**Remote-control robot puppy: product brief**

**Who and why**
- Our toy brand wants a walking puppy for children from three up. It is a first pet that obeys a handset.
- A contract factory will build 100,000 a year, by hand and with simple jigs.

**What it does**
- It walks forward on hard floors on its own four legs and covers a metre in 30 seconds or less.
- It shakes its head on a separate command, with the legs still.
- It dances, barks, sings and answers a clap.
- It obeys our existing 38 kHz infrared handset, which is not part of this job.

**Size and power**
- At most 240 mm long, 170 mm wide and 230 mm high, to suit our shelf box.
- At most 600 g with batteries.
- 4.5 V from standard household cells, changed by a parent.
- At least three hours of walking on one alkaline set.

**Rough use**
- Children will hold a leg or the head while it runs, and twist both when it is off. Nothing may break, and it must work again without tools.
- Indoor use, with dust and hair on the floor.

**Safety and looks**
- EN 71-1, EN 62115 and ASTM F963 for ages three and up.
- White puppy, black eyes and nose, red tongue, blue bib. No paint, because it chips and gets chewed.

**Returns**
- Our repair desk must be able to open the toy and change a leg or the electronics without breaking anything.

**Cost**
- Factory cost of US$8 or less, without cells and packaging.

## Design

**What the brief asks of the drive**

I plan on 500 g, or 4.9 N. The hardest moment in walking is when two diagonal paws carry everything, 2.45 N each, and push until they skid. At a grip of 0.8 that is 2 N per paw. With the shoulder and hip axes 82 mm above the floor, this push alone asks 0.16 N m of each leg. A child who holds or twists a leg can exceed this many times over, so the overload paths matter as much as the drive.

**One motor, two directions**

A small servo at each leg and one at the neck would give free control. At an assumed dollar each, five of them take more than half of the US$8. A second motor for the head costs less, but still adds a gear train and a driver. Coupling the head permanently to the legs is cheapest, but then it cannot shake alone.

I use one 130-size brushed motor and let its direction choose. The output gear has one-way ramps on both faces. A sprung jaw on the left drives the crankshaft when the motor runs forward; one on the right drives the neck crank in reverse. The idle jaw clicks over its ramps. Quick changes of direction make the dance. The price is that the puppy can neither back up nor steer.

**Legs that swing, paws that ratchet**

Knees that lift each foot need more joints and actuators. Plain rubber feet on swinging legs push back as much as forward. So each leg is rigid and each paw has an 18 mm roller with a pawl, free forward and locked backward.

An eccentric of 3 mm throw works a lever of 15 mm on each leg, which gives about 23° of swing and some 30 mm of stroke at the paw. The shoulder levers point up and the hip levers down, and the two eccentrics stand half a turn apart, so diagonal legs move together. The front rollers stand 65 mm ahead of the crankshaft at mid-stroke, beyond the neck axis at 49 mm, to carry the head. They also lie 27 mm ahead of their shoulders, so the chest bobs about 4 mm at each step.

**Gears against the load**

Four spur stages, 8:32, 10:30, 10:30 and 12:34, reduce the speed 102 times. At 9,000 rpm the crank turns at 88 rpm. A motor torque of 1 mN m at 65% efficiency gives 1 × 102 × 0.65 = 66 N mm. A skid asks more: the front paw's weight, 27 mm ahead of its shoulder, adds 2.45 × 27 = 66 N mm to the push, and the rear paw's, 4 mm behind its hip, takes off 10. Together that is (160 + 66 + 160 − 10) × 3/15 = 75 N mm, so the motor slows and pulls harder. Ordinary walking, at an estimated average of 60 N mm per pushing leg, asks 24 N mm. The neck, at an estimated 15 N mm, asks about 4.

Wheels and pinions are acetal and PA6, paired so that unlike plastics mesh. They turn with 2 mm steel shafts, the output gear on the 4 mm crankshaft. The last mesh carries 140/13.6 = 10 N on teeth 5 mm wide.

If all 4.9 N came on one front paw, 37 mm outside the gearbox, the 3 mm steel leg rod would see 181/2.65 = 68 MPa.

**Three places that let go**

A held leg should first slip a sprung face clutch in the gear train, at an estimated 0.11 to 0.14 N m on the crankshaft. That is above the 0.075 of a skid and below motor stall, estimated above 0.2. At mid-stroke it means up to 0.14 × 15/3 = 0.70 N m at the leg, and more toward dead centre. This is so close to the leg's own detent, described next, that a test must show which lets go first. If it is the detent, the leg has to be clicked back.

The clutch cannot help when the crank is near dead centre, and a leg that a child twists soon brings it there. So each leg sits on a six-tooth detent on its hub, pressed by a 37 N spring, and clicks round at about 0.75 N m. That limits the link to 750/15 = 50 N. A child clicks the leg back by hand.

The head has a two-tooth detent that slips at about 0.27 N m and stops on lugs at ±19°. The next shake drops it back into its notches.

**A head that stays still**

The neck crank moves a slotted slider fore and aft by 4.5 mm each way. Its peg works a rocker arm of 15.7 mm, which gives ±16°. While the legs walk, the idle jaw would nudge the head at every click, so a sprung washer drags on the slider.

**Cells in the belly**

At 0.35 A for walking, three AA cells with about 1.5 Ah of useful charge last some four hours. AAA cells hold about half as much and miss three hours. Three AAs side by side need a bay 45.6 mm wide, which fits the belly and keeps their weight low. Two tabs and an M2.5 screw close the door. The screw has a 1.8 mm waist inside a 2.1 mm lip, so it stays in the door, and it runs in a brass insert because parents will open it often.

**Skins without paint**

Every colour in the brief is its own ABS moulding: white body, blue bib in two pieces, black eyes and nose, red tongue. Eyes, nose and tongue are screwed from inside, where a child cannot reach. Walls are 2 mm in head and torso and 1.6 mm in legs, ears and tail.

The torso parts at 74 mm above the floor, under the leg axes. Each hub therefore lies in an arch that opens at the seam, and a lug on the hub is trapped behind the wall when the back closes. Legs and tail are hollow halves: the leg must take its roller and hub, and no core could be drawn round the curl of the tail.

**Processes at 100,000 a year**

At this volume a steel mould costs cents per toy for each of the 49 different plastic pieces, so all plastics are injection moulded, with 0.6° of draft as the rule. Where cavity and core shut on each other, at hub notches and roller windows, the faces lean 4°. Tyres are TPE for grip. The gearbox is two PA6 trays, in which acetal journals and steel shafts run without separate bearings. Shafts and rods are nickel-plated steel wire; the 4 mm crankshaft has its ends reduced to 3.5 mm and knurled for the pressed cranks. Battery contacts are stamped from 0.3 mm stainless spring strip. Motor, speaker, microphone, switch, infrared receiver, connectors and screws are bought.

**Wires that stay in the body**

No lead enters the head or a leg. One board stands upright in rails at the rear. The receiver looks out through a window in the back, and its lead has a service loop on the gearbox roof so that the back can be laid beside the body. The five plugs all differ, so none fits the wrong socket. The slide switch breaks the supply.

**Building and opening it**

The right gearbox half is the fixture: crankshaft, slider, neck crank, jaws and gears stack onto it, are greased, and the left half closes over them. Rods, levers and links follow. Contacts, speaker, microphone and switch go into the lower torso, then the gearbox on four screws and the board. The legs plug on from the sides, and the back goes on with six screws from below. The head shells close round the neck post with four screws. Cells and door come last.

Snap-fits would save screws but break at the repair desk. With screws, a leg or the board comes out after the head and back are off; the gearbox stays in.

Glue would hold the microphone and the infrared receiver too, but neither could then be changed without breaking the joint. So each lies under a 1.6 mm ABS clamp. The microphone's has two 2 mm screws and a notch for the lead. The receiver's has one, and two lips that keep the receiver square while its dome sits in the window.

**Check against the brief**

- Size: met. About 210 mm long, 148 wide and 205 high, or 209 at the top of a step, against 240, 170 and 230.
- Mass: met, at an estimated 500 g with cells against 600.
- Supply: met, 4.5 V from three AA cells.
- Separate walk and head shake: provided for by the two jaws; how still the idle legs and head stay is to be tested.
- Dance, sounds, clap and handset: provided for in board, speaker, microphone and receiver; to be tested.
- A metre in 30 s: to be tested. Two 30 mm strokes per turn give 88 mm/s without slip, against the 33 needed.
- Three hours: to be tested.
- Held and twisted legs and head: to be tested. Slip torques depend on friction and grease.
- Dust and hair: missed. The pawls fall by their own weight, so hair in a paw can stop them. Before release each pawl must get a light spring. Its force has to be worked out: enough to press the pawl through hair, yet little enough for a lightly loaded roller to turn. So has its place, since the pawl has only 0.2 mm of air on either side. Then a test with hair must show that the roller still locks and runs free.
- Safety standards: to be tested.
- Colours without paint: met.
- Repair: met for the legs and the board, at ten screws, for the infrared receiver, at eleven, and for the speaker, microphone and switch once the gearbox is lifted out. A worn motor means a new gearbox, since a crank is pressed on outside it.
- Hand assembly and 100,000 a year: the stacked build and the moulded parts suit it, and a jig sets the cranks half a turn apart; the assembly time is to be tested.
- Cost: not costed. One motor, plain bearings and moulded gears serve it, but whether US$8 is kept isn't shown. Before release the mouldings with their moulds, the bought parts, the board and the assembly time have to be priced and added up.

The weak spots I accept are no steering or reverse, the bobbing chest, and a drive that slows down when the paws skid. The model does not yet have the pawl springs.

design.py (build123d, millimetres) builds the pieces and their assembly, and ends with product, the parts list, where each made piece names the folder of its shop programs. Its other words: bodies: what moves as one, the first standing still; joins: how the copies of a body hold; joints: a tree, each at 0 in the pose drawn; stops: copies that meet at the end of a range; loops: pins that close a linkage; couples: gears, screws, belts and cables; followers: pushed along until they touch; rolls: how it runs on the floor; springs: their two ends; cables: drawn only; order: each copy with the way it comes from, and how far; show: about six seconds of the product at work; along: threaded on before the wire is fixed; yearly: how many are made in a year; spec: the ratings, loads, sizes and flows of such a product; drives: what moves each axis. Part 1 of 3:

FILE: design.py
"""Remote-control robot puppy. The nose points to -y, the left side to +x; the origin lies on the floor under the crankshaft."""

from functools import cache
from math import acos, atan, atan2, cos, degrees, hypot, pi, radians, sin, sqrt, tan, tanh

from build123d import *


X, Y, Z = Vector(1, 0, 0), Vector(0, 1, 0), Vector(0, 0, 1)

# Mouldings
DRAFT, LAND = 0.6, 3  # a seat that grips is straight for this length
SHUT_OFF = 4  # lean of a notch's sides, on which cavity and core shut
WALL, THIN_WALL = 2, 1.6  # head and torso; legs, ears and tail
CORNER_R, ROOT_R = 0.8, 0.5  # inside corners between walls, and at the roots of ribs and bosses
SEAM_GAP = 0.3
LAP_HIGH, LAP_STEP, LAP_PLAY = 1.5, 0.95, 0.15
BOSS_D, PILOT_D, CLEAR_D, WELL_D, TUBE_D, WELL_FLOOR = 5.5, 2.1, 2.9, 5.6, 8.4, 1.6  # for 2.6 tapping screws
STUD_D, STUD_PILOT_D, STUD_PILOT_DEEP, STUD_COLLAR_D = 5, 1.85, 5.8, 8  # for 2.3 flange screws
BIG_STUD_D, BIG_PILOT_D, BIG_PILOT_DEEP, BIG_COLLAR_D = 7, 2.4, 10.6, 10.4  # for 3 x 10 flange screws
PEG_D, PEG_LONG, PEG_BOSS_D = 2.5, 3, 5  # they locate two shells
FINE, SLIP, RUN = 0.1, 0.15, 0.2  # play of the last two gears on their shafts; of locating fits and of bearings that set a mesh; of other running fits
PRESS, TIGHT, STRETCH = 0.04, 0.09, 0.3  # interference over a knurl; of the head's spigots and the contacts beside their barbs; of the tyres

# A sculpted body is blended from masses: centre, half sizes along x, y and z (two where the sides differ),
# fullness (2 is an ellipsoid), blend radius, and a turn. Along the mould's pull they count from the parting.

# Torso
SEAM_Z, SEAT_X, DECK_Z, NECK_Y = 74, 40, 113.5, -49  # the seam runs on round the chest
TORSO_MASSES = (
    ((0, -41, 0), 39, (40.7, 95), 34.5, 2.3, 1),  # chest
    ((0, 42, 0), 38.5, (61, 48.5), (27.5, 44), 2.2, 11),  # rump
    ((0, -48, 0), 37, (34, 29), (22, 57), 2.65, 10),  # breast and neck
    ((28, -39, 0), 12, 22, (16, 29), 2.3, 9),  # shoulder seats
    ((27, 41, 0), 14, 24, (16, 28), 2.4, 9),  # hip seats
)
LEG_SEATS = ((-42, 18.5, (13, 23)), (41.5, 21, (13, 25.5)))  # a rim round each thigh: y, half length, and height under and over the seam
SEAT_FACE_X, SEAT_FOOT_X, SEAT_FLARE = SEAT_X + 0.4, 26, 25
TORSO_SCREWS = [(s * x, y) for x, y in ((23, -65), (32, -14), (29.5, 58.5)) for s in (1, -1)]  # in wells in chest, flank and rump
WINDOW_Y, WINDOW_Z, WINDOW_SIZE, WINDOW_SEAT_Z = 51, 116.3, (12, 9), 113.2  # over the infrared receiver

# Bib: its length from the deck to the hem, every 15 degrees from the front to the back
BIB_LONG = (49, 48, 45, 41, 34, 23, 16, 14, 14, 20, 30, 31, 29)
BIB_WALL, BIB_BAND, BIB_BAND_WIDE, BIB_PLAY, BIB_BORE_R = 1.8, 0.9, 7.5, 0.45, 17.5  # wall, play and bore
BIB_STUD, BIB_STUD_Z = (22, 7), 108
BADGE_Z, BADGE_SIZE, BADGE_GROOVE = 94, (23, 15), (2.2, 0.7)

# Tail
TAIL_MASSES = (
    ((0, 71.5, 134), 8, 8.5, 9, 2, 1),  # tip
    ((0, 80.5, 124), 7.5, 10.5, 16, 2, 6),  # curl
    ((0, 74, 108), 8, 10, 11, 2, 6),  # root
)
TAIL_ROOT, TAIL_SLOPE, TAIL_FLOOR, TAIL_STUD_Z = (0, 74, 106.5), 35, 3.5, 98
TAIL_PEGS = ((71.5, 134.5), (81, 122))

# Head, about the neck's axis
HEAD_SEAM_Y = 3
HEAD_MASSES = (
    ((0, 0, 167), 44, (47, 44), (40, 38.3), 2.15, 1),  # skull
    ((0, 0, 152), 48.5, (51, 36), (35.3, 30), 2.25, 10),  # jowls
    ((0, -29, 149.5), 42.5, (26, 32), (28.5, 24), 2.2, 12),  # cheeks and chin
    ((0, -46, 163), 25, 18, 13, 2.3, 8),  # muzzle
    ((0, -43, 169), 11, 18, 9, 2.1, 7),  # bridge of the nose
    ((15.5, -53, 158.5), 20, 11.5, 11.5, 2.2, 3.5, (0, 14, 29)),  # lips
    ((26, -29.5, 180.5), 11.5, 6, 11.5, 2, 3, (-10, 0, 36)),  # brows
)
EYE_AT, EYE_FACING = (28, -30.3, 178.5), (0.56, -0.8, 0.25)
EYE_MASSES = (((0, 0, 0), 7.6, 6, (7.3, 8.7), 2.1, 1),)
NOSE_AT, NOSE_FACING = (0, -55, 171), (0, -0.8, 0.35)
NOSE_MASSES = (((0, 0, 2), 8, 11, (6, 4.8), 2.3, 1), ((0, 0, -2), 4.5, 8.5, 5.3, 2, 5))
TONGUE_AT, TONGUE_DROOP = (0, -53.3, 150.8), 17
TONGUE_MASSES = (((3.5, 0.3, 0), 6.2, 5, 14.5, 2.7, 1), ((0, -1, 0), 8, 4, 17, 2.5, 2))
TONGUE_FURROW = (1, 0.6)  # radius and depth
TONGUE_HOLLOW, TONGUE_SEAT = (((0, -0.3, 0), 7.8, 3.1, 14, 2.5, 1),), 1.5
EAR_AT, EAR_LEAN = (45.5, 9, 157), 15
EAR_MASSES = (
    ((0, -6, 0), (22, 24), (18.5, 22), 16.5, 2.2, 1),  # flap
    ((7, 9, 0), (17, 21), (20, 23), 14.5, 2.1, 8),  # fold
    ((0, 23, 0), (9.5, 17), (16, 12), 8, 2.1, 6),  # root
)
EAR_SCREW, JAW_SCREW, JAW_SPIGOT = (37.5, 173), (27, 132), (4.5, 2.5)  # x and z; the spigots hold the head shut until it is screwed
WELL_LIP_Y = 18  # under the ears, the wall beside each upper well ends here on a land
EAR_TAB, EAR_PITCH, EAR_EDGE = (2.4, 23), 15, 5.5  # thick and wide; between its two screws; from them to its edge
STUD_LONG = 6.5  # of eyes and nose

# Neck post
POST_D, POST_RIB_D, POST_TOP_Z, POST_KEY, POST_KEY_Z = 20, 26, 137, (2, 6), 130.5
LUG, LUG_STOP, CRADLE_Z = (15.3, 4), 19, 134.6  # reach and width of the lugs, and the turn at which they stop a forced head

# Legs, about their pivots: the lean of the parting (x at the floor, and its slope), then each body's middle, extent and masses
LEG_Y, AXIS_Z, LEG_INNER_X = 38, 82, 41.2  # the pivots lie behind the thighs
FRONT_LEG = dict(
    lean=(59.5, 0.155), roller_y=-27, toes=(6.5,), screws=((-2.5, 66), (-17, 28)), pegs=((-9, 46), (-41, 16)),  # screws and pegs
    bodies=(
        ((-7, 55), (15, 19, 48), (((0, -4, 75), (12, 18), (17.5, 17), (32, 21), 2.25, 1),  # thigh
                                  ((0, -13.5, 31), (12, 14.5), (16.5, 15.5), (31, 42), 2.55, 2.5, (-20, 0, 0)))),  # shin
        ((-28, 13), (16, 23, 16), (((0, -27, 12), (15.5, 16.5), (25.5, 20.5), (15, 18), 2.4, 1),)),  # paw
    ))
REAR_LEG = dict(
    lean=(57, 0.13), roller_y=4, toes=(4.5, 10.5), screws=((4, 66), (14, 27)), pegs=((-11, 17),),
    bodies=(
        ((8, 48), (14, 21, 52), (((0, 3.5, 74.5), (12, 16), 20, (33, 24), 2.3, 1),  # thigh
                                 ((0, 11.5, 27), (10.5, 14), (18.5, 18), (30, 33), 2.5, 6, (6, 0, 0)))),  # hock
        ((1, 13), (15, 23, 17), (((0, 2, 12), (13.5, 15.7), (26, 21), (15, 19.5), 2.3, 1),)),  # paw
    ))
HUB_RIB = (1.1, 21, 52)  # thickness, reach from the pivot, and x of its top
SOLE_Z, SOLE_R = 2.4, 44
TOE_GROOVE, ELBOW_GROOVE = (1.3, 0.4), (0.6, 0.35)  # radius and depth
ELBOW_Z = (54, 52.6, 53.6, 57, 59.3, 58.4, 55.5, 53.5, 53)  # the line round the foreleg, from the front to the back
ROLLER_D, TYRE_WIDE, HUB_D, HUB_HALF, AXLE = 18, 8, 9.6, 6.8, (2, 20)  # hub and axle
ROLLER_WINDOW, ROLLER_WINDOW_Z = (TYRE_WIDE + 1.2, ROLLER_D + 0.6), 6  # 1 mm clear of the tread
RATCHET_TEETH, RATCHET_R, RATCHET_Z = 10, (3.6, 4.5), (4.3, 6.3)
PAWL_AT, PAWL_BACK, PAWL_LIFT, PAWL_STOP_D = (10.5, 6), 2.4, 12, 3  # behind and above the axle; a post limits its lift

# Drive, in the gearbox's frame (x runs aft, y up, z to the left)
STAGES = ((0.8, 12, 34, 0), (0.6, 10, 30, 48.5), (0.6, 10, 30, 17), (0.6, 8, 32, -25))  # module, pinion, wheel, direction from wheel to pinion
SHIFT, ADDENDA, BACKLASH = 0.4, (0.9, 1), 0.1  # in modules; addenda of pinion and wheel
LAST_DEPTHS = (1.15, 1.4)  # addendum of the output gear, dedendum of its pinion: 1.2 pairs of teeth bear with all play taken up
SHAFT, ROD, CRANKSHAFT, CRANKSHAFT_END_D, PIN_CHAMFER = (2, 42), (3, 72), (4, 42.4), 3.5, 0.2
KNURL_Z = (4, 13)  # each way from the middle of a gear shaft
BOX_HALF, BOX_WALL, BOX_BOSS_Z = 18, 1.5, 21
BOX_OUTLINE = ((-60, 70), (-17, 70), (-8, 65.9), (8, 65.9), (17, 70), (61, 70), (61, 101), (44, 107.5), (30, 107.5), (14, 101), (-60, 101))
BOX_SCREWS = ((-62.5, 80), (-33, 103.5), (19, 105.7), (48, 67.5))
BOX_FEET, BOX_FOOT_Z, BOX_FOOT_THICK = [(s * 24.5, t * 48.5) for s in (1, -1) for t in (1, -1)], 70.5, 2
MOTOR_Z, MOTOR_SIZE = 7, (20, 15, 25)
JOURNAL_D, JOURNAL_Z, HEX_AF, HEX_Z, SPRING_SEAT_Z = 7, 14.3, 8.6, 3.9, 12.5
RAMPS, RAMP_R, RAMP_Z, RAMP_HIGH, JAW_LONG, JAW_LIFT = 4, (5.4, 7.2), 2.5, 1.2, 3.4, 0.06
# A jaw's spring is shorter than its hexagon even when free, so the jaw is guided before the spring presses
JAW_SPRING = dict(wire=0.6, outer=12, active_coils=2.5, free_length=7, fitted_length=SPRING_SEAT_Z - RAMP_Z - RAMP_HIGH - JAW_LONG - JAW_LIFT)
# With the drag of mesh and bore, the clutch slips at 0.11 N m on the crankshaft when greased and at 0.14 when dry; the motor stalls above 0.2
CLUTCH_TEETH, CLUTCH_R, CLUTCH_Z, CLUTCH_HIGH, CLUTCH_FLANK = 6, (2.2, 3.8), 2.8, 0.6, 30
CLUTCH_SPRING = dict(wire=0.7, outer=5.2, active_coils=5, free_length=9.3, fitted_length=7)
THROW, LEVER, LINK_THICK, LINK_Z, PIN_END_Z, LEVER_Z = 3, 15, 2, (24, 26.2), 28.4, (28.6, 31.8)
HUB_SQUARE, COUPLER_END_Z, BARREL_D, BARREL_PLAY, HUB_SEAT_Z = 7, 41.5, 14, 0.35, 45.2
HUB_LUG, HUB_LUG_Z = (9.5, 8), (35.2, 37.8)  # reach and width
NECK_THROW, NECK_ARM, CAM_D, SLIDER_THICK, SLIDER_PEG_D, GUIDE_X = 4.5, 15.7, 18.4, 3.2, 3, -22.5
YOKE_WIDE, YOKE_FOOT = 3, 9.8
BRAKE_SPRING, WASHER = dict(wire=0.5, outer=6.4, active_coils=3, free_length=10, fitted_length=5), (5.3, 10, 1)  # ISO 7089 M5
ROCKER_D, ROCKER_Z = 12, (95.5, 99.2, 103.2)  # arm, journal, and the seat of the post

# Detents that let go of a forced leg or head: teeth on a shoulder, notches in a floor, and a spring under a flange screw
DETENT_HIGH, DETENT_FLOOR, DETENT_GAP = 1, 2.4, 0.1
DETENT_SPRING = dict(wire=1.2, outer=10, active_coils=2.5, free_length=11.5, fitted_length=8)  # 37 N, and 48 N when lifted
HUB_DETENT = (6, 6.5, 60)  # teeth, radius and flank: a leg clicks round at 0.75 N m, and its linkage bears 3
NECK_DETENT = (2, 5.6, 35)  # the head slips at 0.27 N m, and the slider's peg bears 0.8

# Battery bay and electrics
CELL, CELL_PITCH, CELL_Z = (14.3, 50.3), 15, 56.7  # IEC LR6
BAY_Y, BAY_HALF, BAY_ROOF_Z, BAY_TOP_Z = (-41.5, 16.5), 22.8, 64.1, 65.5
DOOR_RIM, DOOR_SCREW_Y, DOOR_SEAT_Z, DOOR_TAB_X, DOOR_TAB_Z = 0.9, 23.5, 50, 9, 43
DOOR_SCREW, DOOR_WAIST, DOOR_LIP_D, DOOR_LIP_Z = (2.5, 8), (1.8, 4.8), 2.1, (47.2, 48.4)  # the lip keeps the screw captive by its waist
INSERT = (3.5, 4)  # heat-set, M2.5: drawn at the size of its hole, d + 1; its knurls stand 0.2 proud of that and melt into the wall
STRIP, CONTACT_WIDE, CONTACT_Y, DIMPLE = 0.3, 13.6, (-3.8, 7.3), (4, 0.35)
BARB, BARB_Y, SLOT_LIP = 0.2, (4.9, 6.2), 1.5  # the lips clear the shoulder of a cell with the lowest pip
LEAF_WIDE, LEAF_R, LEAF_ANGLE, LEAF_PRELOAD, LEAF_LONG, LEAF_ROOT_Y = 6, 2.5, 168, 12, 7.3, -4.7  # 2.5 to 7 N on the shortest to the longest cell
SOLDER_TAB, SOLDER_HOLE = (3, 11.5), (1.2, 10.1)
SWITCH_Y, SWITCH_Z, SWITCH_PITCH, SWITCH_TRAVEL = 34.7, 53.5, 15, 3
SPEAKER_Y, SPEAKER_Z, SPEAKER, CLAMP_X = 55, 53, (27, 5), 17.3
MIC_Y, MIC_Z, MIC, MIC_CLAMP_X = -55, 45, (9.7, 4.5), 8
RECEIVER_SCREW = 8.9  # from the window's middle back to the screw of the receiver's clamp
BOARD_Y, BOARD_Z, BOARD, BOARD_CORNER = 64, 67, (44, 40, 1.6), 10
KEEPER_X, KEEPER_LONG, KEEPER_MOUTH = 9, 5.5, 6.6  # two forks in the back gather the board's top edge
# No two leads have the same plug. Each series: pitch; the socket's length beyond its pins, its sides and height; the height with the plug in
SERIES = dict(XH=(2.5, 4.9, (-3.4, 2.35), 7, 9.8), PH=(2, 3.9, (-2.8, 1.7), 6, 8), ZH=(1.5, 3, (-2.2, 1.3), 4.5, 5.6), PicoBlade=(1.25, 3, (-1.15, 2.05), 4.2, 5.7))
SOCKETS = dict(J1=(10, 5, "XH", 2), J2=(10, 17, "PH", 2), J3=(0, 5, "ZH", 2), J4=(-10, 5, "PicoBlade", 2), J5=(-10, 26, "PH", 3))  # x, y, series and ways

# Worked out
LEVER_ANGLE = degrees(acos(LEVER / LEG_Y))  # at mid-stroke each lever stands square to its link
LINK_LONG = sqrt(LEG_Y ** 2 - LEVER ** 2 + THROW ** 2)
CAM_ANGLE = LEVER_ANGLE + 60
SLIDER_SHIFT = NECK_THROW * cos(radians(CAM_ANGLE))
HEAD_YAW = degrees(atan(-SLIDER_SHIFT / NECK_ARM))
LAP_Z, HEAD_LAP_Y = SEAM_Z + LAP_HIGH, HEAD_SEAM_Y + LAP_HIGH
COLLAR_Z = DECK_Z + BIB_WALL
DETENT_LONG = DETENT_FLOOR + DETENT_SPRING["fitted_length"]
LEVER_PIN_Z = LINK_Z[0] - 0.2


def polar(r, angle, z=0):
    return Vector(r * cos(radians(angle)), r * sin(radians(angle)), z)


def flipped(point, side):
    return Vector(side * point.X, point.Y, point.Z)


def gear_train():
    """Centre and turn of each arbor, from the output gear to the motor, with every pair of teeth in mesh."""
    arbors = [(Vector(0, AXIS_Z), LEVER_ANGLE)]
    for module, pinion, wheel, way in STAGES:
        centre, turn = arbors[-1]
        arbors.append((centre + polar(module * (pinion + wheel) / 2, way), (way + 180 + 180 / pinion - (turn - way) * wheel / pinion) % 360))
    return arbors


ARBORS = gear_train()
CRANK_AT, MOTOR_AT = ARBORS[0][0], ARBORS[-1][0]
MOTOR_TURN = STAGES[-1][3] + 90  # a flat of the can faces the first gear
RODS_AT = [Vector(s * LEG_Y, AXIS_Z) for s in (-1, 1)]
BOX_FRAME = Plane.YZ.location
HEAD_FRAME = Pos(0, NECK_Y) * Rot(0, 0, HEAD_YAW)
EAR_PLANE = Plane(EAR_AT, Y, (cos(radians(EAR_LEAN)), 0, sin(radians(EAR_LEAN))))
TONGUE_PLANE = Plane(TONGUE_AT, X, (0, -cos(radians(TONGUE_DROOP)), -sin(radians(TONGUE_DROOP))))
TAIL_PLANE = Plane(TAIL_ROOT, X, (0, sin(radians(TAIL_SLOPE)), cos(radians(TAIL_SLOPE))))
BOARD_PLANE = Plane((0, BOARD_Y, BOARD_Z), -X, Y)


# ---------------------------------------------------------------- features

def rod(start, way, d, length):
    return Solid.make_cylinder(d / 2, length, Plane(start, z_dir=way))


def boss(tip, way, d, length):
    """A boss or core pin that is d across at its tip and widens toward its root."""
    return Solid.make_cone(d / 2, d / 2 + length * tan(radians(DRAFT)), length, Plane(tip, z_dir=way))


def turned(profile, plane=Plane.XY):
    """A round body from its (radius, height) points."""
    return plane * Solid.revolve(Face(Wire.make_polygon([(r, 0, z) for r, z in profile])), 360, Axis.Z)


def bore(mouth, way, d, depth, lead=0.3, land=0):
    """A hole with a lead-in. It is straight as deep as its land, and then narrows by the draft."""
    land = min(max(land, lead), depth)
    corners = [(0, 0), (d / 2 + lead, 0), (d / 2, lead), (d / 2, land), (d / 2 - (depth - land) * tan(radians(DRAFT)), depth), (0, depth)]
    return turned(list(dict.fromkeys(corners)), Plane(mouth, z_dir=way))


def spigot(root, way, d, length, lead=0.3, draft=0):
    """A pin with a lead-in."""
    tip = d / 2 - (length - lead) * tan(radians(draft))
    return turned([(0, 0), (d / 2, 0), (tip, length - lead), (tip - lead, length), (0, length)], Plane(root, z_dir=way))


def block(x, y, z, widens=None):
    """A block between pairs of limits; a rib or pocket widens by the draft toward its root."""
    low, high = Vector(*map(min, (x, y, z))), Vector(*map(max, (x, y, z)))
    if widens is None:
        return Solid.make_box(*(high - low), Plane(low))
    tip = Solid.make_box(*(high - low), Plane(low)).faces().sort_by(Axis((0, 0, 0), widens))[0]
    length, middle = abs((high - low).dot(widens)), tip.center()
    corners = [edge @ 0 for edge in tip.outer_wire().order_edges()]
    flare = length * tan(radians(DRAFT))
    root = [c + widens * length + Vector(*(flare * ((v > 1e-6) - (v < -1e-6)) for v in c - middle)) for c in corners]
    return Solid.make_loft([Wire.make_polygon(corners), Wire.make_polygon(root)], ruled=True)


def arch(plane, r, legs, length):
    """A notch with a round crown, open toward the plane's -y; its sides lean, for the mould to shut on them."""
    shoulder, foot = polar(r, SHUT_OFF), Vector(r / cos(radians(SHUT_OFF)) + legs * tan(radians(SHUT_OFF)), -legs)
    crown = Edge.make_three_point_arc(flipped(shoulder, -1), (0, r), shoulder)
    sides = Wire.make_polygon([shoulder, foot, flipped(foot, -1), flipped(shoulder, -1)], close=False)
    return plane * Solid.extrude(Face(Wire([crown, *sides.edges()])), Z * length)


def inside_corners(room, where):
    """The sharp edges of a shell's hollow, which become the shell's inside corners; where picks among them by their middles."""
    normals, corners = {}, []
    for face in room.faces():
        for edge in face.edges():
            if where(edge @ 0.5):
                normal = face.normal_at(edge @ 0.5)
                if edge in normals and normal.cross(normals[edge]).dot(edge % 0.5) > 0.15:
                    corners.append(edge)
                normals[edge] = normal
    return corners


def about(middle, size):
    return middle - size / 2, middle + size / 2


def polygon_bar(sides, across, levels):
    """A square or hexagon through (height, growth across flats) levels, for lead-ins and draft."""
    corner = 0.5 / cos(pi / sides)
    first = 45 if sides == 4 else 0
    return Solid.make_loft([Wire.make_polygon([polar((across + more) * corner, first + 360 * k / sides, z) for k in range(sides)]) for z, more in levels], ruled=True)


def face_teeth(count, radii, z, half, narrowing, turn=0):
    """Teeth on a face, from z[0] to z[1]. At its root each spans half degrees to either side, and loses narrowing degrees a millimetre of height."""
    outline = lambda at, span, level: Wire.make_polygon([polar(r, at + s * span, level) for r, s in ((radii[0] / 2, -1), (radii[1] * 1.3, -1), (radii[1] * 1.3, 1), (radii[0] / 2, 1))])
    ring = turned([(radii[0], min(z) - 1), (radii[1], min(z) - 1), (radii[1], max(z) + 1), (radii[0], max(z) + 1)])
    tip = half - narrowing * abs(z[1] - z[0])
    return [Solid.make_loft([outline(at, half, z[0]), outline(at, tip, z[1])], ruled=True) & ring for at in (turn + 360 * k / count for k in range(count))]


def narrowing(flank, radii):
    return degrees(2 / (sum(radii) * tan(radians(flank))))


def detent_teeth(detent, play=0):
    """The teeth of a detent or, with play, its notches; z = 0 is the face of the notched floor."""
    count, radius, flank = detent
    rate = narrowing(flank, (BIG_STUD_D / 2, radius))
    return face_teeth(count, (BIG_STUD_D / 2 - 0.4, radius + play), (-DETENT_GAP, DETENT_HIGH + play), 6 + rate * (DETENT_HIGH + DETENT_GAP) + 2 * play, rate)


def detent_stud(detent):
    """What stands on a detent's shoulder: the teeth, and the stud that carries the floor and the spring."""
    return [*detent_teeth(detent), spigot((0, 0, -DETENT_GAP), Z, BIG_STUD_D, DETENT_LONG + DETENT_GAP, 0.5, DRAFT)]


def detent_pilot():
    return bore((0, 0, DETENT_LONG), -Z, BIG_PILOT_D, BIG_PILOT_DEEP)


def detent_notches(detent):
    return [*detent_teeth(detent, 0.1), rod((0, 0, -1), Z, BIG_STUD_D + RUN, DETENT_FLOOR + 2)]


# ---------------------------------------------------------------- sculpted bodies

def merge(a, b, radius):
    return min(a, b) - max(radius - abs(a - b), 0) ** 3 / (6 * radius ** 2)


class Form:
    """A sculpted body, parted on a plane and drawn along one axis (0, 1, 2: x, y, z). Each half is one loft through its sections.
    middle and extent say where the body lies; twin repeats the masses that stand off the middle; flat is a function that pares it;
    crosswise lays the sections the other way."""

    def __init__(self, masses, parting, pull, middle, extent, sections, twin=False, flat=None, crosswise=False):
        self.parting, self.pull, self.middle, self.extent = parting, pull, Vector(middle), extent
        self.sections, self.twin, self.flat, self.crosswise = sections, twin, flat, crosswise
        self.slope = tuple(parting.z_dir / tuple(parting.z_dir)[pull])
        self.level = Vector(self.slope).dot(parting.origin)
        self.masses = []
        for centre, sx, sy, sz, fullness, blend, *turn in masses:
            frame = Plane(Rot(*(turn[0] if turn else (0, 0, 0))))
            sizes = [size if isinstance(size, tuple) else (size, size) for size in (sx, sy, sz)]
            self.masses.append((centre, [(*axis, *size) for axis, size in zip((frame.x_dir, frame.y_dir, frame.z_dir), sizes)], fullness, blend))

    def rise(self, point):
        return sum(a * b for a, b in zip(self.slope, point)) - self.level

    def gap(self, point):
        """How far a point lies outside the skin."""
        p, total = list(point), 1e3
        p[self.pull] = self.rise(point)
        for (cx, cy, cz), axes, n, blend in self.masses:
            near = 1e3
            for x in (p[0], -p[0]) if self.twin and cx else (p[0],):
                reach = steep = 0
                for a, b, c, low, high in axes:
                    u = a * (x - cx) + b * (p[1] - cy) + c * (p[2] - cz)
                    size = low if u < 0 else high
                    u = abs(u) / size + 1e-9
                    reach, steep = reach + u ** n, steep + (u ** (n - 1) / size) ** 2
                near = merge(near, reach * (1 - reach ** (-1 / n)) / sqrt(steep), 2)
            total = merge(total, near, blend)
        if self.flat:
            total = -merge(-total, -self.flat(*point), 6)
        return total + 0.3 * tanh(abs(p[self.pull]) / 10)  # draft beside the parting

    def spot(self, start, way):
        """The point and normal of the skin, out from start."""
        start, way = tuple(start), tuple(way)
        along = lambda t: [s + t * w for s, w in zip(start, way)]
        a, b = 0.01, 2
        gap_a, gap_b = self.gap(along(a)), self.gap(along(b))
        while abs(gap_b) > 1e-4:
            t = b - gap_b * (b - a) / (gap_b - gap_a)
            gap_t = self.gap(along(t))
            a, gap_a = (b, gap_b) if gap_t * gap_b < 0 else (a, gap_a / 2)
            b, gap_b = t, gap_t
        p = along(b)
        return Vector(*p), Vector(*(self.gap([v + 0.01 * (i == k) for i, v in enumerate(p)]) - gap_b for k in range(3))).normalized()

    def ray(self, axis, side, tilt, turn):
        way = [0, 0, 0]
        way[axis], way[axis - 2], way[axis - 1] = side * cos(tilt), sin(tilt) * cos(turn), sin(tilt) * sin(turn)
        way = [w * size for w, size in zip(way, self.extent)]
        way[self.pull] -= sum(s * w for s, w in zip(self.slope, way)) - way[self.pull]
        return self.spot(self.middle, way)

    @cache
    def net(self, axis, side):
        steps = [[2 * k / count - 1 for k in range(count + 1)] for count in self.sections]
        disc = [[(u * sqrt(1 - v * v / 3), v * sqrt(1 - u * u / 3)) for v in steps[1]] for u in steps[0]]
        return [[self.ray(axis, side, radians(108) * hypot(u, v), atan2(v, u)) for u, v in row] for row in (zip(*disc) if self.crosswise else disc)]

    @cache
    def half(self, side, inset=0, start=0, axis=None):
        """The solid on one side (along the axis: 1 or -1), inset from the skin, from start beyond the parting."""
        rows = self.net(self.pull if axis is None else axis, side)
        skin = Shell.make_loft([Wire([Edge.make_spline([p - n * inset for p, n in row], parameters=list(range(len(row))))]) for row in rows]).face()
        normal = (Vector(self.slope).normalized() if axis is None else (X, Y, Z)[axis]) * side
        stock = Plane(self.middle + normal * start, z_dir=normal) * Solid.make_box(300, 300, 100, Plane((-150, -150, 0)))
        return min(stock.split(skin, Keep.ALL), key=lambda part: part.volume)

    @cache
    def rim(self, inset=0, rise=0):
        """The outline on the parting, inset, and shifted along the pull."""
        count = self.sections[0] * 2
        points = [p - n * inset for p, n in (self.ray(self.pull, 1, pi / 2, 2 * pi * k / count) for k in range(count))]
        return Wire([Edge.make_spline([p + (X, Y, Z)[self.pull] * (rise - self.rise(p)) for p in points], periodic=True)])

    def band(self, inset, low, high):
        return Solid.extrude(Face(self.rim(inset, low)), (X, Y, Z)[self.pull] * (high - low))


def set_off(masses, at):
    return [((centre[0] + at[0], centre[1], centre[2] + at[2]), *rest) for centre, *rest in masses]


TORSO = Form(TORSO_MASSES, Plane.XY.offset(SEAM_Z), 2, (0, -12, SEAM_Z), (42, 66, 42), (44, 68), True,
             lambda x, y, z: max(abs(x) - SEAT_X - 0.4 + 0.012 * abs(z - SEAM_Z), z - DECK_Z - 11), crosswise=True)
HEAD = Form(HEAD_MASSES, Plane((0, HEAD_SEAM_Y, 0), z_dir=Y), 1, (0, HEAD_SEAM_Y, 161), (42, 66, 38), (72, 80), True)
BACK_OF_HEAD = Form(HEAD_MASSES, HEAD.parting, 1, HEAD.middle, (48, 42, 45), (28, 28), True)
EYE = Form(set_off(EYE_MASSES, EYE_AT), Plane(EYE_AT, z_dir=EYE_FACING), 1, EYE_AT, (8, 7, 8), (16, 16))
NOSE = Form(set_off(NOSE_MASSES, NOSE_AT), Plane(NOSE_AT, z_dir=NOSE_FACING), 1, NOSE_AT, (10, 10, 7), (22, 22))
TONGUE = Form(TONGUE_MASSES, Plane.XY, 2, (0, 0, 0), (9, 4, 14), (28, 24), True)
TONGUE_ROOM = Form(TONGUE_HOLLOW, Plane.XY, 2, (0, 0, 0), (8, 3, 14), (16, 16))
EAR = Form(EAR_MASSES, Plane.XY, 2, (2, 3, 0), (24, 30, 16), (28, 36))
TAIL = Form(TAIL_MASSES, Plane.YZ, 0, (0, 78, 123), (9, 11, 21), (28, 40))


def leg_x(leg, z):
    """Where the leg's shells meet, at a height."""
    return leg["lean"][0] - leg["lean"][1] * z


for each_leg in (FRONT_LEG, REAR_LEG):
    each_leg["parting"] = Plane((leg_x(each_leg, 0), 0, 0), Y, (1, 0, each_leg["lean"][1]))
    each_leg["forms"] = [Form(masses, each_leg["parting"], 0, (leg_x(each_leg, z), y, z), extent, (20, 52 if len(masses) > 1 else 22)) for (y, z), extent, masses in each_leg["bodies"]]
    each_leg["axle"] = Vector(leg_x(each_leg, ROLLER_D / 2), each_leg["roller_y"], ROLLER_D / 2)
    each_leg["pawl"] = each_leg["axle"] + (0, *PAWL_AT)
FRONT_LEG["pivot_y"], REAR_LEG["pivot_y"] = -LEG_Y, LEG_Y


def seat(rim, way, floor):
    """The pocket that takes an inset piece, and the pad behind it; rim(growth) is the piece's outline."""
    prism = lambda growth, back: Solid.make_loft([rim(growth).moved(Pos(-way * back)), rim(growth + 0.4).moved(Pos(way * 20))], ruled=True)
    return prism(0.15, 0), prism(0.15 + THIN_WALL, floor)


def mirrored(piece):
    with BuildPart() as other:
        add(piece.mirror(Plane.YZ))
    return other.part


# ---------------------------------------------------------------- head

def head_screws():
    return [Vector(s * x, HEAD_LAP_Y, z) for x, z in (EAR_SCREW, JAW_SCREW) for s in (1, -1)]


def stud_end(at):
    return Vector(at) + Y * STUD_LONG


def head_screw_seats():
    """Where their heads bear: the lower two lie behind the spigots."""
    return [at + Y * (WELL_FLOOR + (JAW_SPIGOT[1] + 0.2) * (at.Z == JAW_SCREW[1])) for at in head_screws()]


def ear_screws():
    """They fix the ears to the rear shell before the head is closed."""
    return [flipped(head_screws()[0] - EAR_PLANE.y_dir * EAR_PITCH, s) for s in (1, -1)]


def ear_tab(play=0):
    """In the ear's frame: the tab, and the hole for the upper head screw; the ear's own screw lies below it."""
    hole = EAR_PLANE.to_local_coords(head_screws()[0])
    return about(hole.X - EAR_TAB[0] / 2, EAR_TAB[0] - 0.2 + play), about(hole.Y - EAR_PITCH / 2, EAR_TAB[1] + 2 * play), hole


def ear_notches():
    thick, wide, hole = ear_tab(0.2)
    notch = EAR_PLANE * block(thick, wide, (hole.Z - EAR_EDGE - 0.5, 12))
    return [notch, notch.mirror(Plane.YZ)]


def neck_hole():
    return rod((0, 0, 110), Z, POST_RIB_D + 0.6, 13)


def neck_notch(growth=0, z=(110, 123)):
    """The face's part of the neck hole, which opens toward the seam."""
    return arch(Plane((0, 0, z[0]), -X, Z), POST_RIB_D / 2 + 0.3 + growth, HEAD_LAP_Y + 1 + growth, z[1] - z[0])


def neck_key(side):
    """The rib and cradle that bear on the post, and the tongue that goes into the post's window."""
    rib = block(about(0, POST_KEY[0] - 0.3), (side * (POST_D / 2 + 0.2), side * 62), (110, POST_TOP_Z - 2), Y * side)
    cradle = block(about(0, 32), (HEAD_SEAM_Y + side * 0.5, side * 62), about(CRADLE_Z, 1.2), Y * side) - [rod((0, 0, 110), Z, POST_D + 0.2, 40), block(about(0, POST_D + 0.2), (0, -side * 9), (110, 150))]
    return [rib, cradle], block(about(0, POST_KEY[0] - 0.3), (side * (POST_D / 2 - 3), side * (POST_D / 2 + 0.2)), about(POST_KEY_Z, POST_KEY[1] - 0.3))


def face_seats():
    eye = seat(lambda growth: EYE.rim(-growth), -Y, 2.1)
    nose = seat(lambda growth: NOSE.rim(-growth), -Y, 2.1)
    mouth = seat(lambda growth: (TONGUE_PLANE * TONGUE.rim(-growth - 0.1)).moved(Pos(TONGUE_PLANE.y_dir * -0.2)), -Y, THIN_WALL / cos(radians(TONGUE_DROOP)))
    return zip(eye, [part.mirror(Plane.YZ) for part in eye], nose, mouth)


FACE_STUDS = [EYE_AT, (-EYE_AT[0], *EYE_AT[1:]), NOSE_AT]


def make_face_shell():
    pockets, pads = face_seats()
    ribs, key = neck_key(-1)
    with BuildPart() as room:
        add(HEAD.half(-1, WALL, -LAP_HIGH - 0.5))
        add([boss(at + Y, -Y, BOSS_D, 55) for at in head_screws()] + ribs, mode=Mode.SUBTRACT)
        fillet(inside_corners(room, lambda at: at.Y < -POST_D / 2 - 1), ROOT_R)
        add(list(pads), mode=Mode.SUBTRACT)
        add([boss(stud_end(at), -Y, STUD_COLLAR_D, 12) for at in FACE_STUDS], mode=Mode.SUBTRACT)
    with BuildPart() as shell:
        add(HEAD.half(-1, 0, SEAM_GAP / 2))
        add(HEAD.band(LAP_STEP + LAP_PLAY, -0.5, LAP_HIGH))
        add(room.part, mode=Mode.SUBTRACT)
        add(key)
        add(list(pockets), mode=Mode.SUBTRACT)
        add([boss(stud_end(at), -Y, STUD_D + 0.2, 14) for at in FACE_STUDS], mode=Mode.SUBTRACT)
        add(rod(Vector(TONGUE_AT) + (0, 4, 0.25), -Y, 3.4, 8), mode=Mode.SUBTRACT)
        add(Solid.extrude(Face(Wire.make_circle(WELL_D / 2 + 0.2, TONGUE_PLANE.offset(-TONGUE_SEAT))), Y * 5), mode=Mode.SUBTRACT)  # seat of the tongue's screw
        add(ear_notches(), mode=Mode.SUBTRACT)
        add([spigot(at, Y, *JAW_SPIGOT) for at in head_screws()[2:]])
        add([bore(at + Y * (-EAR_TAB[0] if at.Z == EAR_SCREW[1] else JAW_SPIGOT[1]), -Y, PILOT_D, 18, 0.2) for at in head_screws()], mode=Mode.SUBTRACT)
        add(neck_notch(), mode=Mode.SUBTRACT)
    return shell.part


def make_rear_head_shell():
    ribs, key = neck_key(1)
    with BuildPart() as room:
        add(BACK_OF_HEAD.half(1, WALL, -1))
        add([boss(at - Y, Y, TUBE_D, 45) for at in head_screws()[2:]] + ribs, mode=Mode.SUBTRACT)
        add([boss(at - Y, Y, BOSS_D, 35) for at in ear_screws()], mode=Mode.SUBTRACT)
        add([block((at.X, at.X * 1.3), about(at.Y + 15, 32), about(at.Z, 1.2), Y) for at in ear_screws()], mode=Mode.SUBTRACT)  # ribs that tie their bosses to the wall
        fillet(inside_corners(room, lambda at: at.Y > POST_D / 2 + 1 or at.Y > HEAD_LAP_Y + 1 and at.Z > POST_TOP_Z), ROOT_R)
        add([boss(at - Y, Y, TUBE_D, 45) for at in head_screws()[:2]], mode=Mode.SUBTRACT)
        add([block((at.X, at.X * 1.3), about(at.Y + 7, 16), about(at.Z, WELL_D), Y) for at in head_screws()[:2]], mode=Mode.SUBTRACT)  # the upper tubes join the wall fully
        add(HEAD.band(LAP_STEP, -2, LAP_HIGH))
    with BuildPart() as shell:
        add(BACK_OF_HEAD.half(1, 0, SEAM_GAP / 2))
        add(room.part, mode=Mode.SUBTRACT)
        add(key)
        add([boss(at, Y, WELL_D, 45) for at in head_screw_seats()], mode=Mode.SUBTRACT)
        add([block((at.X, at.X * 1.3), (WELL_LIP_Y, 45), about(at.Z, WELL_D - 1), Y) for at in head_screws()[:2]], mode=Mode.SUBTRACT)
        add([rod(at - Y, Y, CLEAR_D, 7) for at in head_screws()], mode=Mode.SUBTRACT)
        add([bore(at, Y, JAW_SPIGOT[0] - TIGHT, JAW_SPIGOT[1] + 0.2, land=LAND) for at in head_screws()[2:]], mode=Mode.SUBTRACT)
        add([bore(at, Y, PILOT_D, 12) for at in ear_screws()], mode=Mode.SUBTRACT)
        add([neck_hole(), *ear_notches()], mode=Mode.SUBTRACT)
    return shell.part


def studded(form, at):
    """A hollow cap with a stud that a screw draws into the face."""
    with BuildPart() as room:
        add(form.half(-1, 1.4, -0.3))
        add(boss(stud_end(at), -Y, STUD_D, 20), mode=Mode.SUBTRACT)
    with BuildPart() as cap:
        add(form.half(-1))
        add(room.part, mode=Mode.SUBTRACT)
        add(boss(stud_end(at), -Y, STUD_D, STUD_LONG + 2.2))
        add(bore(stud_end(at), -Y, STUD_PILOT_D, STUD_LONG + 2.5), mode=Mode.SUBTRACT)
    return cap.part


@cache
def make_left_eye():
    return studded(EYE, EYE_AT)


def make_right_eye():
    return mirrored(make_left_eye())


def make_nose():
    return studded(NOSE, NOSE_AT)


def make_tongue():
    with BuildPart() as room:
        add(TONGUE_ROOM.half(1, 0, -0.5))
        add(block(about(0, 4.8), (-9, 9), (-1, 20), Z), mode=Mode.SUBTRACT)
    with BuildPart() as tongue:
        add(TONGUE.half(1))
        add(room.part, mode=Mode.SUBTRACT)
        add(bore((0, 0, 0), Z, PILOT_D, 14), mode=Mode.SUBTRACT)
        add(groove([TONGUE.spot((0, 0, z), Y * 4) for z in range(3, 14, 2)], *TONGUE_FURROW, [0.75, 0.2, 0, 0, 0, 0.75]), mode=Mode.SUBTRACT)
    return tongue.part


def under_ear(play):
    """In the ear's frame: the head, and the way that the face takes between the ears when the head is closed."""
    return [EAR_PLANE.to_local_coords(part) for part in (BACK_OF_HEAD.half(1, -play, 10, axis=0), HEAD.band(-play - 0.3, -30, play))]


@cache
def make_left_ear():
    thick, wide, hole = ear_tab()
    with BuildPart() as tab:
        with BuildSketch(Plane.XY.offset(hole.Z - EAR_EDGE)):
            with Locations((sum(thick) / 2, sum(wide) / 2)):
                RectangleRounded(thick[1] - thick[0], EAR_TAB[1], ROOT_R)
        extrude(amount=30, taper=-DRAFT)
    with BuildPart() as room:
        add(EAR.half(1, THIN_WALL, -1))
        add([tab.part, block((-30, 30), about(hole.Y - EAR_PITCH, 1), (-2, 20), Z)], mode=Mode.SUBTRACT)  # and a rib across the tab
        fillet(inside_corners(room, lambda at: at.Z > 0), ROOT_R)
        add(block((-20, thick[0] + 1), (hole.Y - 2, wide[1] - 0.4), (-2, 20), Z), mode=Mode.SUBTRACT)  # fills the slit between tab and wall
    with BuildPart() as ear:
        add(EAR.half(1))
        add(room.part, mode=Mode.SUBTRACT)
        for part in under_ear(0.2):
            add(part, mode=Mode.SUBTRACT)
        add(tab.part - (block((-30, 30), (-30, 40), (1, 30)) - EAR.half(1, THIN_WALL / 2)))
        add([rod(hole + X - Y * drop, -X, CLEAR_D, 5) for drop in (0, EAR_PITCH)], mode=Mode.SUBTRACT)
    return ear.part


def make_right_ear():
    return mirrored(make_left_ear())


def make_neck_post():
    """Its floor lies on the rocker's detent. A forced head slips there and goes on to the lugs; the next shake drops it back into its notches."""
    foot_z, disc_z = ROCKER_Z[2], DECK_Z - 1.3
    top_z = foot_z + DETENT_FLOOR
    with BuildPart() as post:
        add(turned([(0, foot_z), (POST_D / 2 - 0.7, foot_z), (POST_D / 2 - 0.2, foot_z + 0.5), (POST_D / 2 - 0.1, disc_z), (POST_RIB_D / 2, disc_z),
                    (POST_RIB_D / 2, disc_z + 2), (POST_D / 2 + 0.1, disc_z + 2), (POST_D / 2 - 0.15, POST_TOP_Z), (POST_D / 2 - 1.6, POST_TOP_Z), (POST_D / 2 - 1.95, top_z), (0, top_z)]))
        with PolarLocations(0, 6):
            add(block((POST_D / 2 - 1, POST_RIB_D / 2 - 0.3), about(0, 1.3), (disc_z + 1, POST_TOP_Z - 12), -Z))
        with PolarLocations(0, 2):
            add(block((POST_D / 2, LUG[0]), about(0, LUG[1]), (disc_z, disc_z + 2)))
        with Locations((0, 0, foot_z)):
            add(detent_notches(NECK_DETENT), mode=Mode.SUBTRACT)
        add(block(about(0, POST_KEY[0]), about(0, POST_RIB_D), about(POST_KEY_Z, POST_KEY[1])), mode=Mode.SUBTRACT)
    return post.part


# ---------------------------------------------------------------- torso

def above_deck(drop=0):
    return block((-50, 50), (-100, -15), (DECK_Z - drop, 150))


BIB_STUDS = [Vector(s * BIB_STUD[0], NECK_Y + t * BIB_STUD[1], BIB_STUD_Z) for t in (-1, 1) for s in (1, -1)]
TAIL_STUD = Vector(*TAIL_ROOT[:2], TAIL_STUD_Z)


def tail_rim(growth):
    spots = [TAIL.spot(TAIL_ROOT, (TAIL_PLANE.from_local_coords(polar(9, turn)) - TAIL_PLANE.origin)) for turn in range(0, 360, 15)]
    return Wire([Edge.make_spline([p + (p - TAIL_PLANE.origin).normalized() * (growth + 0.2) for p, _ in spots], periodic=True)])


def rounded_bar(middle, size, z, radius, widens=1):
    """An upright bar or pocket with round corners, drafted toward its top (1) or bottom (-1)."""
    with BuildPart() as bar:
        with BuildSketch(Plane((*middle, z[widens < 0]))):
            RectangleRounded(*size, radius)
        extrude(amount=widens * (z[1] - z[0]), taper=-DRAFT)
    return bar.part


def leg_seats(side, inset=0, start=0):
    """The four seats of the thighs, over (1) or under (-1) the seam, inset from their skin, from start beyond the seam."""
    seats = []
    for y, half, highs in LEG_SEATS:
        outlines = []
        for x in (SEAT_FACE_X - inset, SEAT_FOOT_X - inset):
            long = seat_half(half, x, inset)
            high = highs[1] + long - half if side > 0 else highs[0] - inset + (SEAT_FACE_X - x) * 0.1
            spots = [(long * cos(t) * abs(cos(t)) ** -0.1, start + (high - start) * sin(t) ** 0.9) for t in (pi * k / 15 for k in range(1, 15))]
            points = [Vector(x - 0.012 * h, y + v, SEAM_Z + side * h) for v, h in ((long, start), *spots, (-long, start))]
            outlines.append(Wire([Edge.make_spline(points), Edge.make_line(points[-1], points[0])]))
        seats.append(Solid.make_loft(outlines, ruled=True))
    return seats + [seat.mirror(Plane.YZ) for seat in seats]


def seat_half(half, x, inset):
    return half + (SEAT_FACE_X - x) * tan(radians(SEAT_FLARE)) - inset / cos(radians(SEAT_FLARE))


def torso_lap(inset, low):
    """The lap of the seam, which runs out round the seats."""
    plan = lambda s, y, half: [(s * x, y + t * seat_half(half, x, inset), SEAM_Z + low) for x, t in ((SEAT_FOOT_X, -1), (SEAT_FACE_X - inset, -1), (SEAT_FACE_X - inset, 1), (SEAT_FOOT_X, 1))]
    return TORSO.band(inset, low, LAP_HIGH).fuse(*(Solid.extrude(Face(Wire.make_polygon(plan(s, y, half))), Z * (LAP_HIGH - low)) for y, half, _ in LEG_SEATS for s in (1, -1)))


def hub_notch(y, growth=0):
    """An arch that opens toward the seam, through both flanks."""
    return arch(Plane((-SEAT_X - 5, y, AXIS_Z), Y, X), BARREL_D / 2 + BARREL_PLAY + growth, AXIS_Z - SEAM_Z + 2, 2 * SEAT_X + 10)


def lug_way():
    """The sectors of the deck in which the lugs of the neck post swing."""
    inner, outer = (Vector(r, LUG[1] / 2).rotate(Axis.Z, LUG_STOP) for r in (POST_D / 2, LUG[0] + 2 * RUN))
    rim = Edge.make_three_point_arc(outer, (outer.length, 0), (outer.X, -outer.Y))
    ends = Wire.make_polygon([rim @ 1, (inner.X, -inner.Y), inner, outer], close=False)
    sector = Solid.extrude(Face(Wire([rim, *ends.edges()])), Z * 6)
    return [Pos(0, NECK_Y, DECK_Z - 3) * Rot(0, 0, turn) * sector for turn in (0, 180)]


def saddle(side, y):
    """It rises into the notch and bears a hub when the leg is forced."""
    return block((side * (SEAT_FACE_X - 1.9), side * (SEAT_FACE_X - 0.3)), about(y, BARREL_D + 2 * BARREL_PLAY - 0.4), (SEAM_Z - 1, AXIS_Z - 4.5), -Z)


def keeper_slot():
    """The slot of the board's keepers, with a mouth that gathers its edge however it leans."""
    top, middle, slot = BOARD_Z + BOARD[1], BOARD_Y + BOARD[2] / 2, BOARD[2] + 0.3
    levels = ((KEEPER_MOUTH, top - KEEPER_LONG - 0.1), (slot, top - 2), (slot, top + 0.3))
    corners = [(-KEEPER_X - 2, middle + s * wide / 2, z) for s in (1, -1) for wide, z in levels[::s]]
    return Solid.extrude(Face(Wire.make_polygon(corners)), X * 2 * (KEEPER_X + 2))


def make_upper_torso():
    tail_pocket, tail_pad = seat(tail_rim, Z, 2.1)
    with BuildPart() as room:
        add(TORSO.half(1, WALL, -1))
        add(leg_seats(1, WALL, -1))
        add(above_deck(WALL), mode=Mode.SUBTRACT)
        add([boss((x, y, SEAM_Z), Z, BOSS_D, 45) for x, y in TORSO_SCREWS] + [boss(at, Z, STUD_COLLAR_D, 12) for at in BIB_STUDS], mode=Mode.SUBTRACT)
        fillet(inside_corners(room, lambda at: at.Z > AXIS_Z), CORNER_R)
        add(tail_pad, mode=Mode.SUBTRACT)
        add(boss(TAIL_STUD, Z, BIG_COLLAR_D, 14), mode=Mode.SUBTRACT)
        add(rounded_bar((0, WINDOW_Y), [size + 5 for size in WINDOW_SIZE], (WINDOW_SEAT_Z, 120), 3), mode=Mode.SUBTRACT)
        add(boss(RECEIVER_SCREW_AT, Z, 4.2, 8), mode=Mode.SUBTRACT)
        add([block(about(s * KEEPER_X, 1.3), about(BOARD_Y + BOARD[2] / 2, KEEPER_MOUTH + 1.4), (BOARD_Z + BOARD[1] - KEEPER_LONG, 118), Z) for s in (1, -1)], mode=Mode.SUBTRACT)
        add(keeper_slot())
        add(torso_lap(LAP_STEP, -2))
    with BuildPart() as shell:
        add(TORSO.half(1, 0, SEAM_GAP / 2))
        add(leg_seats(1, 0, SEAM_GAP / 2))
        add(above_deck(), mode=Mode.SUBTRACT)
        add(room.part, mode=Mode.SUBTRACT)
        add(rod((0, NECK_Y, DECK_Z), Z, 2 * BIB_BORE_R - 0.6, 1.2))
        add(bore((0, NECK_Y, DECK_Z - WALL), Z, POST_RIB_D + 0.5, 5, 0.5, 5), mode=Mode.SUBTRACT)
        add(lug_way(), mode=Mode.SUBTRACT)
        add(tail_pocket, mode=Mode.SUBTRACT)
        add([boss(TAIL_STUD, Z, BIG_STUD_D + 0.1, 14), *(boss(at, Z, STUD_D + 0.2, 14) for at in BIB_STUDS)], mode=Mode.SUBTRACT)
        add(rounded_bar((0, WINDOW_Y), WINDOW_SIZE, (WINDOW_SEAT_Z, 120), 1.5), mode=Mode.SUBTRACT)
        add(bore(RECEIVER_SCREW_AT, Z, 1.6, 4, 0.2), mode=Mode.SUBTRACT)
        add([bore((x, y, LAP_Z), Z, PILOT_D, 16) for x, y in TORSO_SCREWS], mode=Mode.SUBTRACT)
        add([boss((x, y, DECK_Z - 16), Z, 2.8, 17) for x, y in TORSO_SCREWS[:2]], mode=Mode.SUBTRACT)  # the tall bosses are cored from under the bib
        add([hub_notch(at.X) for at in RODS_AT], mode=Mode.SUBTRACT)
    return shell.part

def door_outline(growth):
    """The battery door seen from below, with the lug for its screw, as an upright prism."""
    with BuildPart() as prism:
        with BuildSketch(Plane.XY.offset(30)):
            with Locations((0, sum(BAY_Y) / 2)):
                RectangleRounded(2 * (BAY_HALF + 1.1 + growth), BAY_Y[1] - BAY_Y[0] + 2 * (DOOR_RIM + growth), 1 + growth)
            with Locations((0, DOOR_SCREW_Y - 4)):
                SlotCenterToCenter(8, 9 + 2 * growth, rotation=90)
        extrude(amount=30)
    return prism.part


def contact_places():
    """Each contact's frame on an end wall of the bay, with the cells that it serves: x in its frame, and the pole."""
    front = lambda x: Plane((x, BAY_Y[0], CELL_Z), -X, Y)
    rear = lambda x: Plane((x, BAY_Y[1], CELL_Z), X, -Y)
    half = CELL_PITCH / 2
    return dict(minus=(front(-CELL_PITCH), {0: "-"}), front=(front(half), {-half: "-", half: "+"}),
                rear=(rear(-half), {-half: "+", half: "-"}), plus=(rear(CELL_PITCH), {0: "+"}))


def contact_width(poles):
    return CONTACT_WIDE + CELL_PITCH * (len(poles) - 1)


SPEAKER_SLOTS = [(x, SPEAKER_Y, length) for x, length in ((-8, 12), (-4, 18), (0, 20), (4, 18), (8, 12))]
MIC_HOLES = [(Vector(0, MIC_Y + 1.2), 2.2)] + [(Vector(0, MIC_Y + 1) + polar(3.6, turn), 1.1) for turn in (205, 248, 292, 335)]
DOOR_EDGE_Y = BAY_Y[0] - DOOR_RIM
DOOR_HINGE_Y = DOOR_EDGE_Y - 0.15


def make_lower_torso():
    floor, roof = 30, BAY_ROOF_Z
    with BuildPart() as room:
        add(TORSO.half(-1, WALL, -LAP_HIGH - 0.5))
        add(leg_seats(-1, WALL, -LAP_HIGH - 0.5))
        add(rounded_bar((0, sum(BAY_Y) / 2), (2 * (BAY_HALF + WALL), BAY_Y[1] - BAY_Y[0] + 2 * WALL), (floor, BAY_TOP_Z), 2, -1), mode=Mode.SUBTRACT)
        fillet(inside_corners(room, lambda at: at.Z < SEAM_Z), CORNER_R)
        add([boss((x, y, LAP_Z + 1), -Z, TUBE_D, 40) for x, y in TORSO_SCREWS], mode=Mode.SUBTRACT)
        add([boss((x, y, BOX_FOOT_Z), -Z, BOSS_D, 35) for x, y in BOX_FEET], mode=Mode.SUBTRACT)
        fillet(inside_corners(room, lambda at: at.Z < SEAM_Z), ROOT_R)
        add(rounded_bar((0, DOOR_SCREW_Y - 1.5), (11.6, 14.6), (floor, DOOR_SEAT_Z + WELL_FLOOR + INSERT[1]), 4, -1), mode=Mode.SUBTRACT)
        for s in (1, -1):
            add(block(about(s * DOOR_TAB_X, 9), (DOOR_HINGE_Y - 3.5, BAY_Y[0] - 1), (floor, DOOR_TAB_Z - 0.15)), mode=Mode.SUBTRACT)  # ledges for the door's tabs
            add(boss((s * SWITCH_PITCH / 2, SWITCH_Y, SWITCH_Z), -Z, 4.2, 10), mode=Mode.SUBTRACT)
            add(boss((s * MIC_CLAMP_X, MIC_Y, MIC_Z + MIC[1]), -Z, 4.2, 10), mode=Mode.SUBTRACT)
            add(boss((s * CLAMP_X, SPEAKER_Y, SPEAKER_Z + SPEAKER[1]), -Z, BOSS_D, 15), mode=Mode.SUBTRACT)
            add(block((s * (BOARD[0] / 2 - 1.8), s * (BOARD[0] / 2 + 1.5)), about(BOARD_Y + BOARD[2] / 2, 4.4), (floor + 15, BOARD_Z + 10), -Z), mode=Mode.SUBTRACT)  # rails of the board
        add(block(about(0, BOARD[0] + 0.4), about(BOARD_Y + BOARD[2] / 2, BOARD[2] + 0.3), (BOARD_Z, BOARD_Z + 11), Z))
        for y, z, d, high in ((SPEAKER_Y, SPEAKER_Z, SPEAKER[0], 2.5), (MIC_Y, MIC_Z, MIC[0], 3)):  # ring seats
            r = d / 2 + 0.1
            add(turned([(r - 0.9, floor), (r - 0.6, z), (r, z), (r + 0.1, z + high), (r + 1.2, z + high), (r + 1.5, floor)], Plane((0, y, 0))), mode=Mode.SUBTRACT)
    with BuildPart() as bay:
        add(block(about(0, 2 * BAY_HALF), (BAY_Y[0] + SLOT_LIP, BAY_Y[1] - SLOT_LIP), (floor, roof), -Z))
        fillet(bay.edges().group_by(Axis.Z)[-1].filter_by(lambda edge: abs(edge.center().X) > 1), CORNER_R)
    with BuildPart() as door_seat:
        add(door_outline(0.15))
        add(TORSO.half(-1, THIN_WALL + 0.15), mode=Mode.SUBTRACT)
    with BuildPart() as shell:
        add(TORSO.half(-1, 0, SEAM_GAP / 2))
        add(leg_seats(-1, 0, SEAM_GAP / 2))
        add(torso_lap(LAP_STEP + LAP_PLAY, -0.5))
        add(room.part, mode=Mode.SUBTRACT)
        add([block(about(s * (BOARD[0] / 2 + 0.9), 1.2), about(BOARD_Y + BOARD[2] / 2, 4.4), (LAP_Z - 1, LAP_Z)) for s in (1, -1)])
        add([saddle(side, at.X) for side in (1, -1) for at in RODS_AT])
        add([rod((-SEAT_X - 5, at.X, AXIS_Z), X, BARREL_D + 2 * BARREL_PLAY, 2 * SEAT_X + 10) for at in RODS_AT], mode=Mode.SUBTRACT)
        add([block((s * 23.7, s * 24.7), (-22, 10), (BAY_TOP_Z - 0.5, 69), -Z) for s in (1, -1)])  # fences that keep the leads from the links
        add(door_seat.part, mode=Mode.SUBTRACT)
        add(bay.part, mode=Mode.SUBTRACT)
        add([block(about(s * CELL_PITCH / 2, 1.2), (BAY_Y[0] + 9, BAY_Y[1] - 9), (roof - 3.5, roof + 0.5), Z) for s in (1, -1)])  # ribs between the cells
        for frame, poles in contact_places().values():
            wide, top = contact_width(poles), roof - CELL_Z
            levels = ((top, 0, 0, STRIP), (top - LAND, 0, 0, STRIP), (0, 0.05, 0.05, STRIP + 0.05), (-2, 0.08, 0.08, 0.7))  # it grips at its end
            slot = [Wire.make_polygon([(s * (wide / 2 + side), y, z) for s, z in ((-1, -back), (1, -back), (1, front), (-1, front))]) for y, side, back, front in levels]
            add(frame * Solid.make_loft(slot, ruled=True), mode=Mode.SUBTRACT)
            add(frame * block(about(0, wide + 0.16), (-20, -2), (-0.08, 3), -Y), mode=Mode.SUBTRACT)
            add(frame * block(about(0, wide - 2.4), (-3, top), (0.2, 3), -Y), mode=Mode.SUBTRACT)
            if len(poles) == 1:
                add(frame * block(about(0, SOLDER_TAB[0] + 0.4), (top - 1, top + 3), (0, 0.9)), mode=Mode.SUBTRACT)
        for s in (1, -1):
            add(block(about(s * DOOR_TAB_X, 6.6), (DOOR_HINGE_Y - 0.1, BAY_Y[0] + 2.5), (floor, DOOR_TAB_Z + 2.5)), mode=Mode.SUBTRACT)
            add(block(about(s * DOOR_TAB_X, 6.6), (DOOR_HINGE_Y - 3, DOOR_HINGE_Y - 0.05), (DOOR_TAB_Z - 0.15, BAY_TOP_Z + 1), Z), mode=Mode.SUBTRACT)
            add(bore((s * SWITCH_PITCH / 2, SWITCH_Y, SWITCH_Z), -Z, 1.6, 5.2, 0.2), mode=Mode.SUBTRACT)
            add(bore((s * MIC_CLAMP_X, MIC_Y, MIC_Z + MIC[1]), -Z, 1.6, 4, 0.2), mode=Mode.SUBTRACT)
            add(bore((s * CLAMP_X, SPEAKER_Y, SPEAKER_Z + SPEAKER[1]), -Z, PILOT_D, 7), mode=Mode.SUBTRACT)
        add([boss((0, DOOR_SCREW_Y, DOOR_SEAT_Z), -Z, 8.4, 10), rod((0, DOOR_SCREW_Y, DOOR_SEAT_Z - 1), Z, CLEAR_D, 6)], mode=Mode.SUBTRACT)
        add(rod((0, DOOR_SCREW_Y, DOOR_SEAT_Z + WELL_FLOOR), Z, INSERT[0], INSERT[1] + 1), mode=Mode.SUBTRACT)
        add([boss((x, y, LAP_Z - WELL_FLOOR), -Z, WELL_D, 40) for x, y in TORSO_SCREWS], mode=Mode.SUBTRACT)
        add([rod((x, y, LAP_Z + 1), -Z, CLEAR_D, 4) for x, y in TORSO_SCREWS], mode=Mode.SUBTRACT)
        add([bore((x, y, BOX_FOOT_Z), -Z, PILOT_D, 16) for x, y in BOX_FEET], mode=Mode.SUBTRACT)
        add(block(about(0, 3.6 + SWITCH_TRAVEL), about(SWITCH_Y, 3.6), (floor, SWITCH_Z)), mode=Mode.SUBTRACT)
        add([rod(at + Z * floor, Z, d, MIC_Z - floor) for at, d in MIC_HOLES], mode=Mode.SUBTRACT)
        with BuildSketch(Plane.XY.offset(floor)):
            for x, y, length in SPEAKER_SLOTS:
                with Locations((x, y)):
                    SlotOverall(length, 1.6, rotation=90)
        extrude(amount=SPEAKER_Z - floor, mode=Mode.SUBTRACT)
    return shell.part


def make_battery_door():
    """The screw's thread is run once through the narrow lip and stays behind it; backed out of the insert, it stands in the room above the lip."""
    with BuildPart() as room:
        add(TORSO.half(-1, THIN_WALL))
        add(boss((0, DOOR_SCREW_Y, DOOR_SEAT_Z), -Z, 7.8, 10), mode=Mode.SUBTRACT)
        for y in (BAY_Y[0] + 14, BAY_Y[1] - 24):  # ribs under the cells
            add(block((-19, 19), about(y, 1), (35, CELL_Z - CELL[0] / 2 - 0.1), -Z), mode=Mode.SUBTRACT)
    with BuildPart() as door:
        add(door_outline(0))
        add(TORSO.half(-1), mode=Mode.INTERSECT)
        add(room.part, mode=Mode.SUBTRACT)
        for s in (1, -1):
            add(block(about(s * DOOR_TAB_X, 6), (DOOR_EDGE_Y, DOOR_HINGE_Y + 1.8), (DOOR_TAB_Z - 2.2, DOOR_TAB_Z + 1.4)))
            add(block(about(s * DOOR_TAB_X, 6), (DOOR_HINGE_Y - 1.8, DOOR_HINGE_Y + 1), (DOOR_TAB_Z, DOOR_TAB_Z + 1.4)))
        add([boss((0, DOOR_SCREW_Y, DOOR_LIP_Z[0]), -Z, 5.4, 8), rod((0, DOOR_SCREW_Y, DOOR_LIP_Z[0]), Z, DOOR_LIP_D, 2), boss((0, DOOR_SCREW_Y, DOOR_LIP_Z[1]), Z, CLEAR_D, 3)], mode=Mode.SUBTRACT)
    return door.part
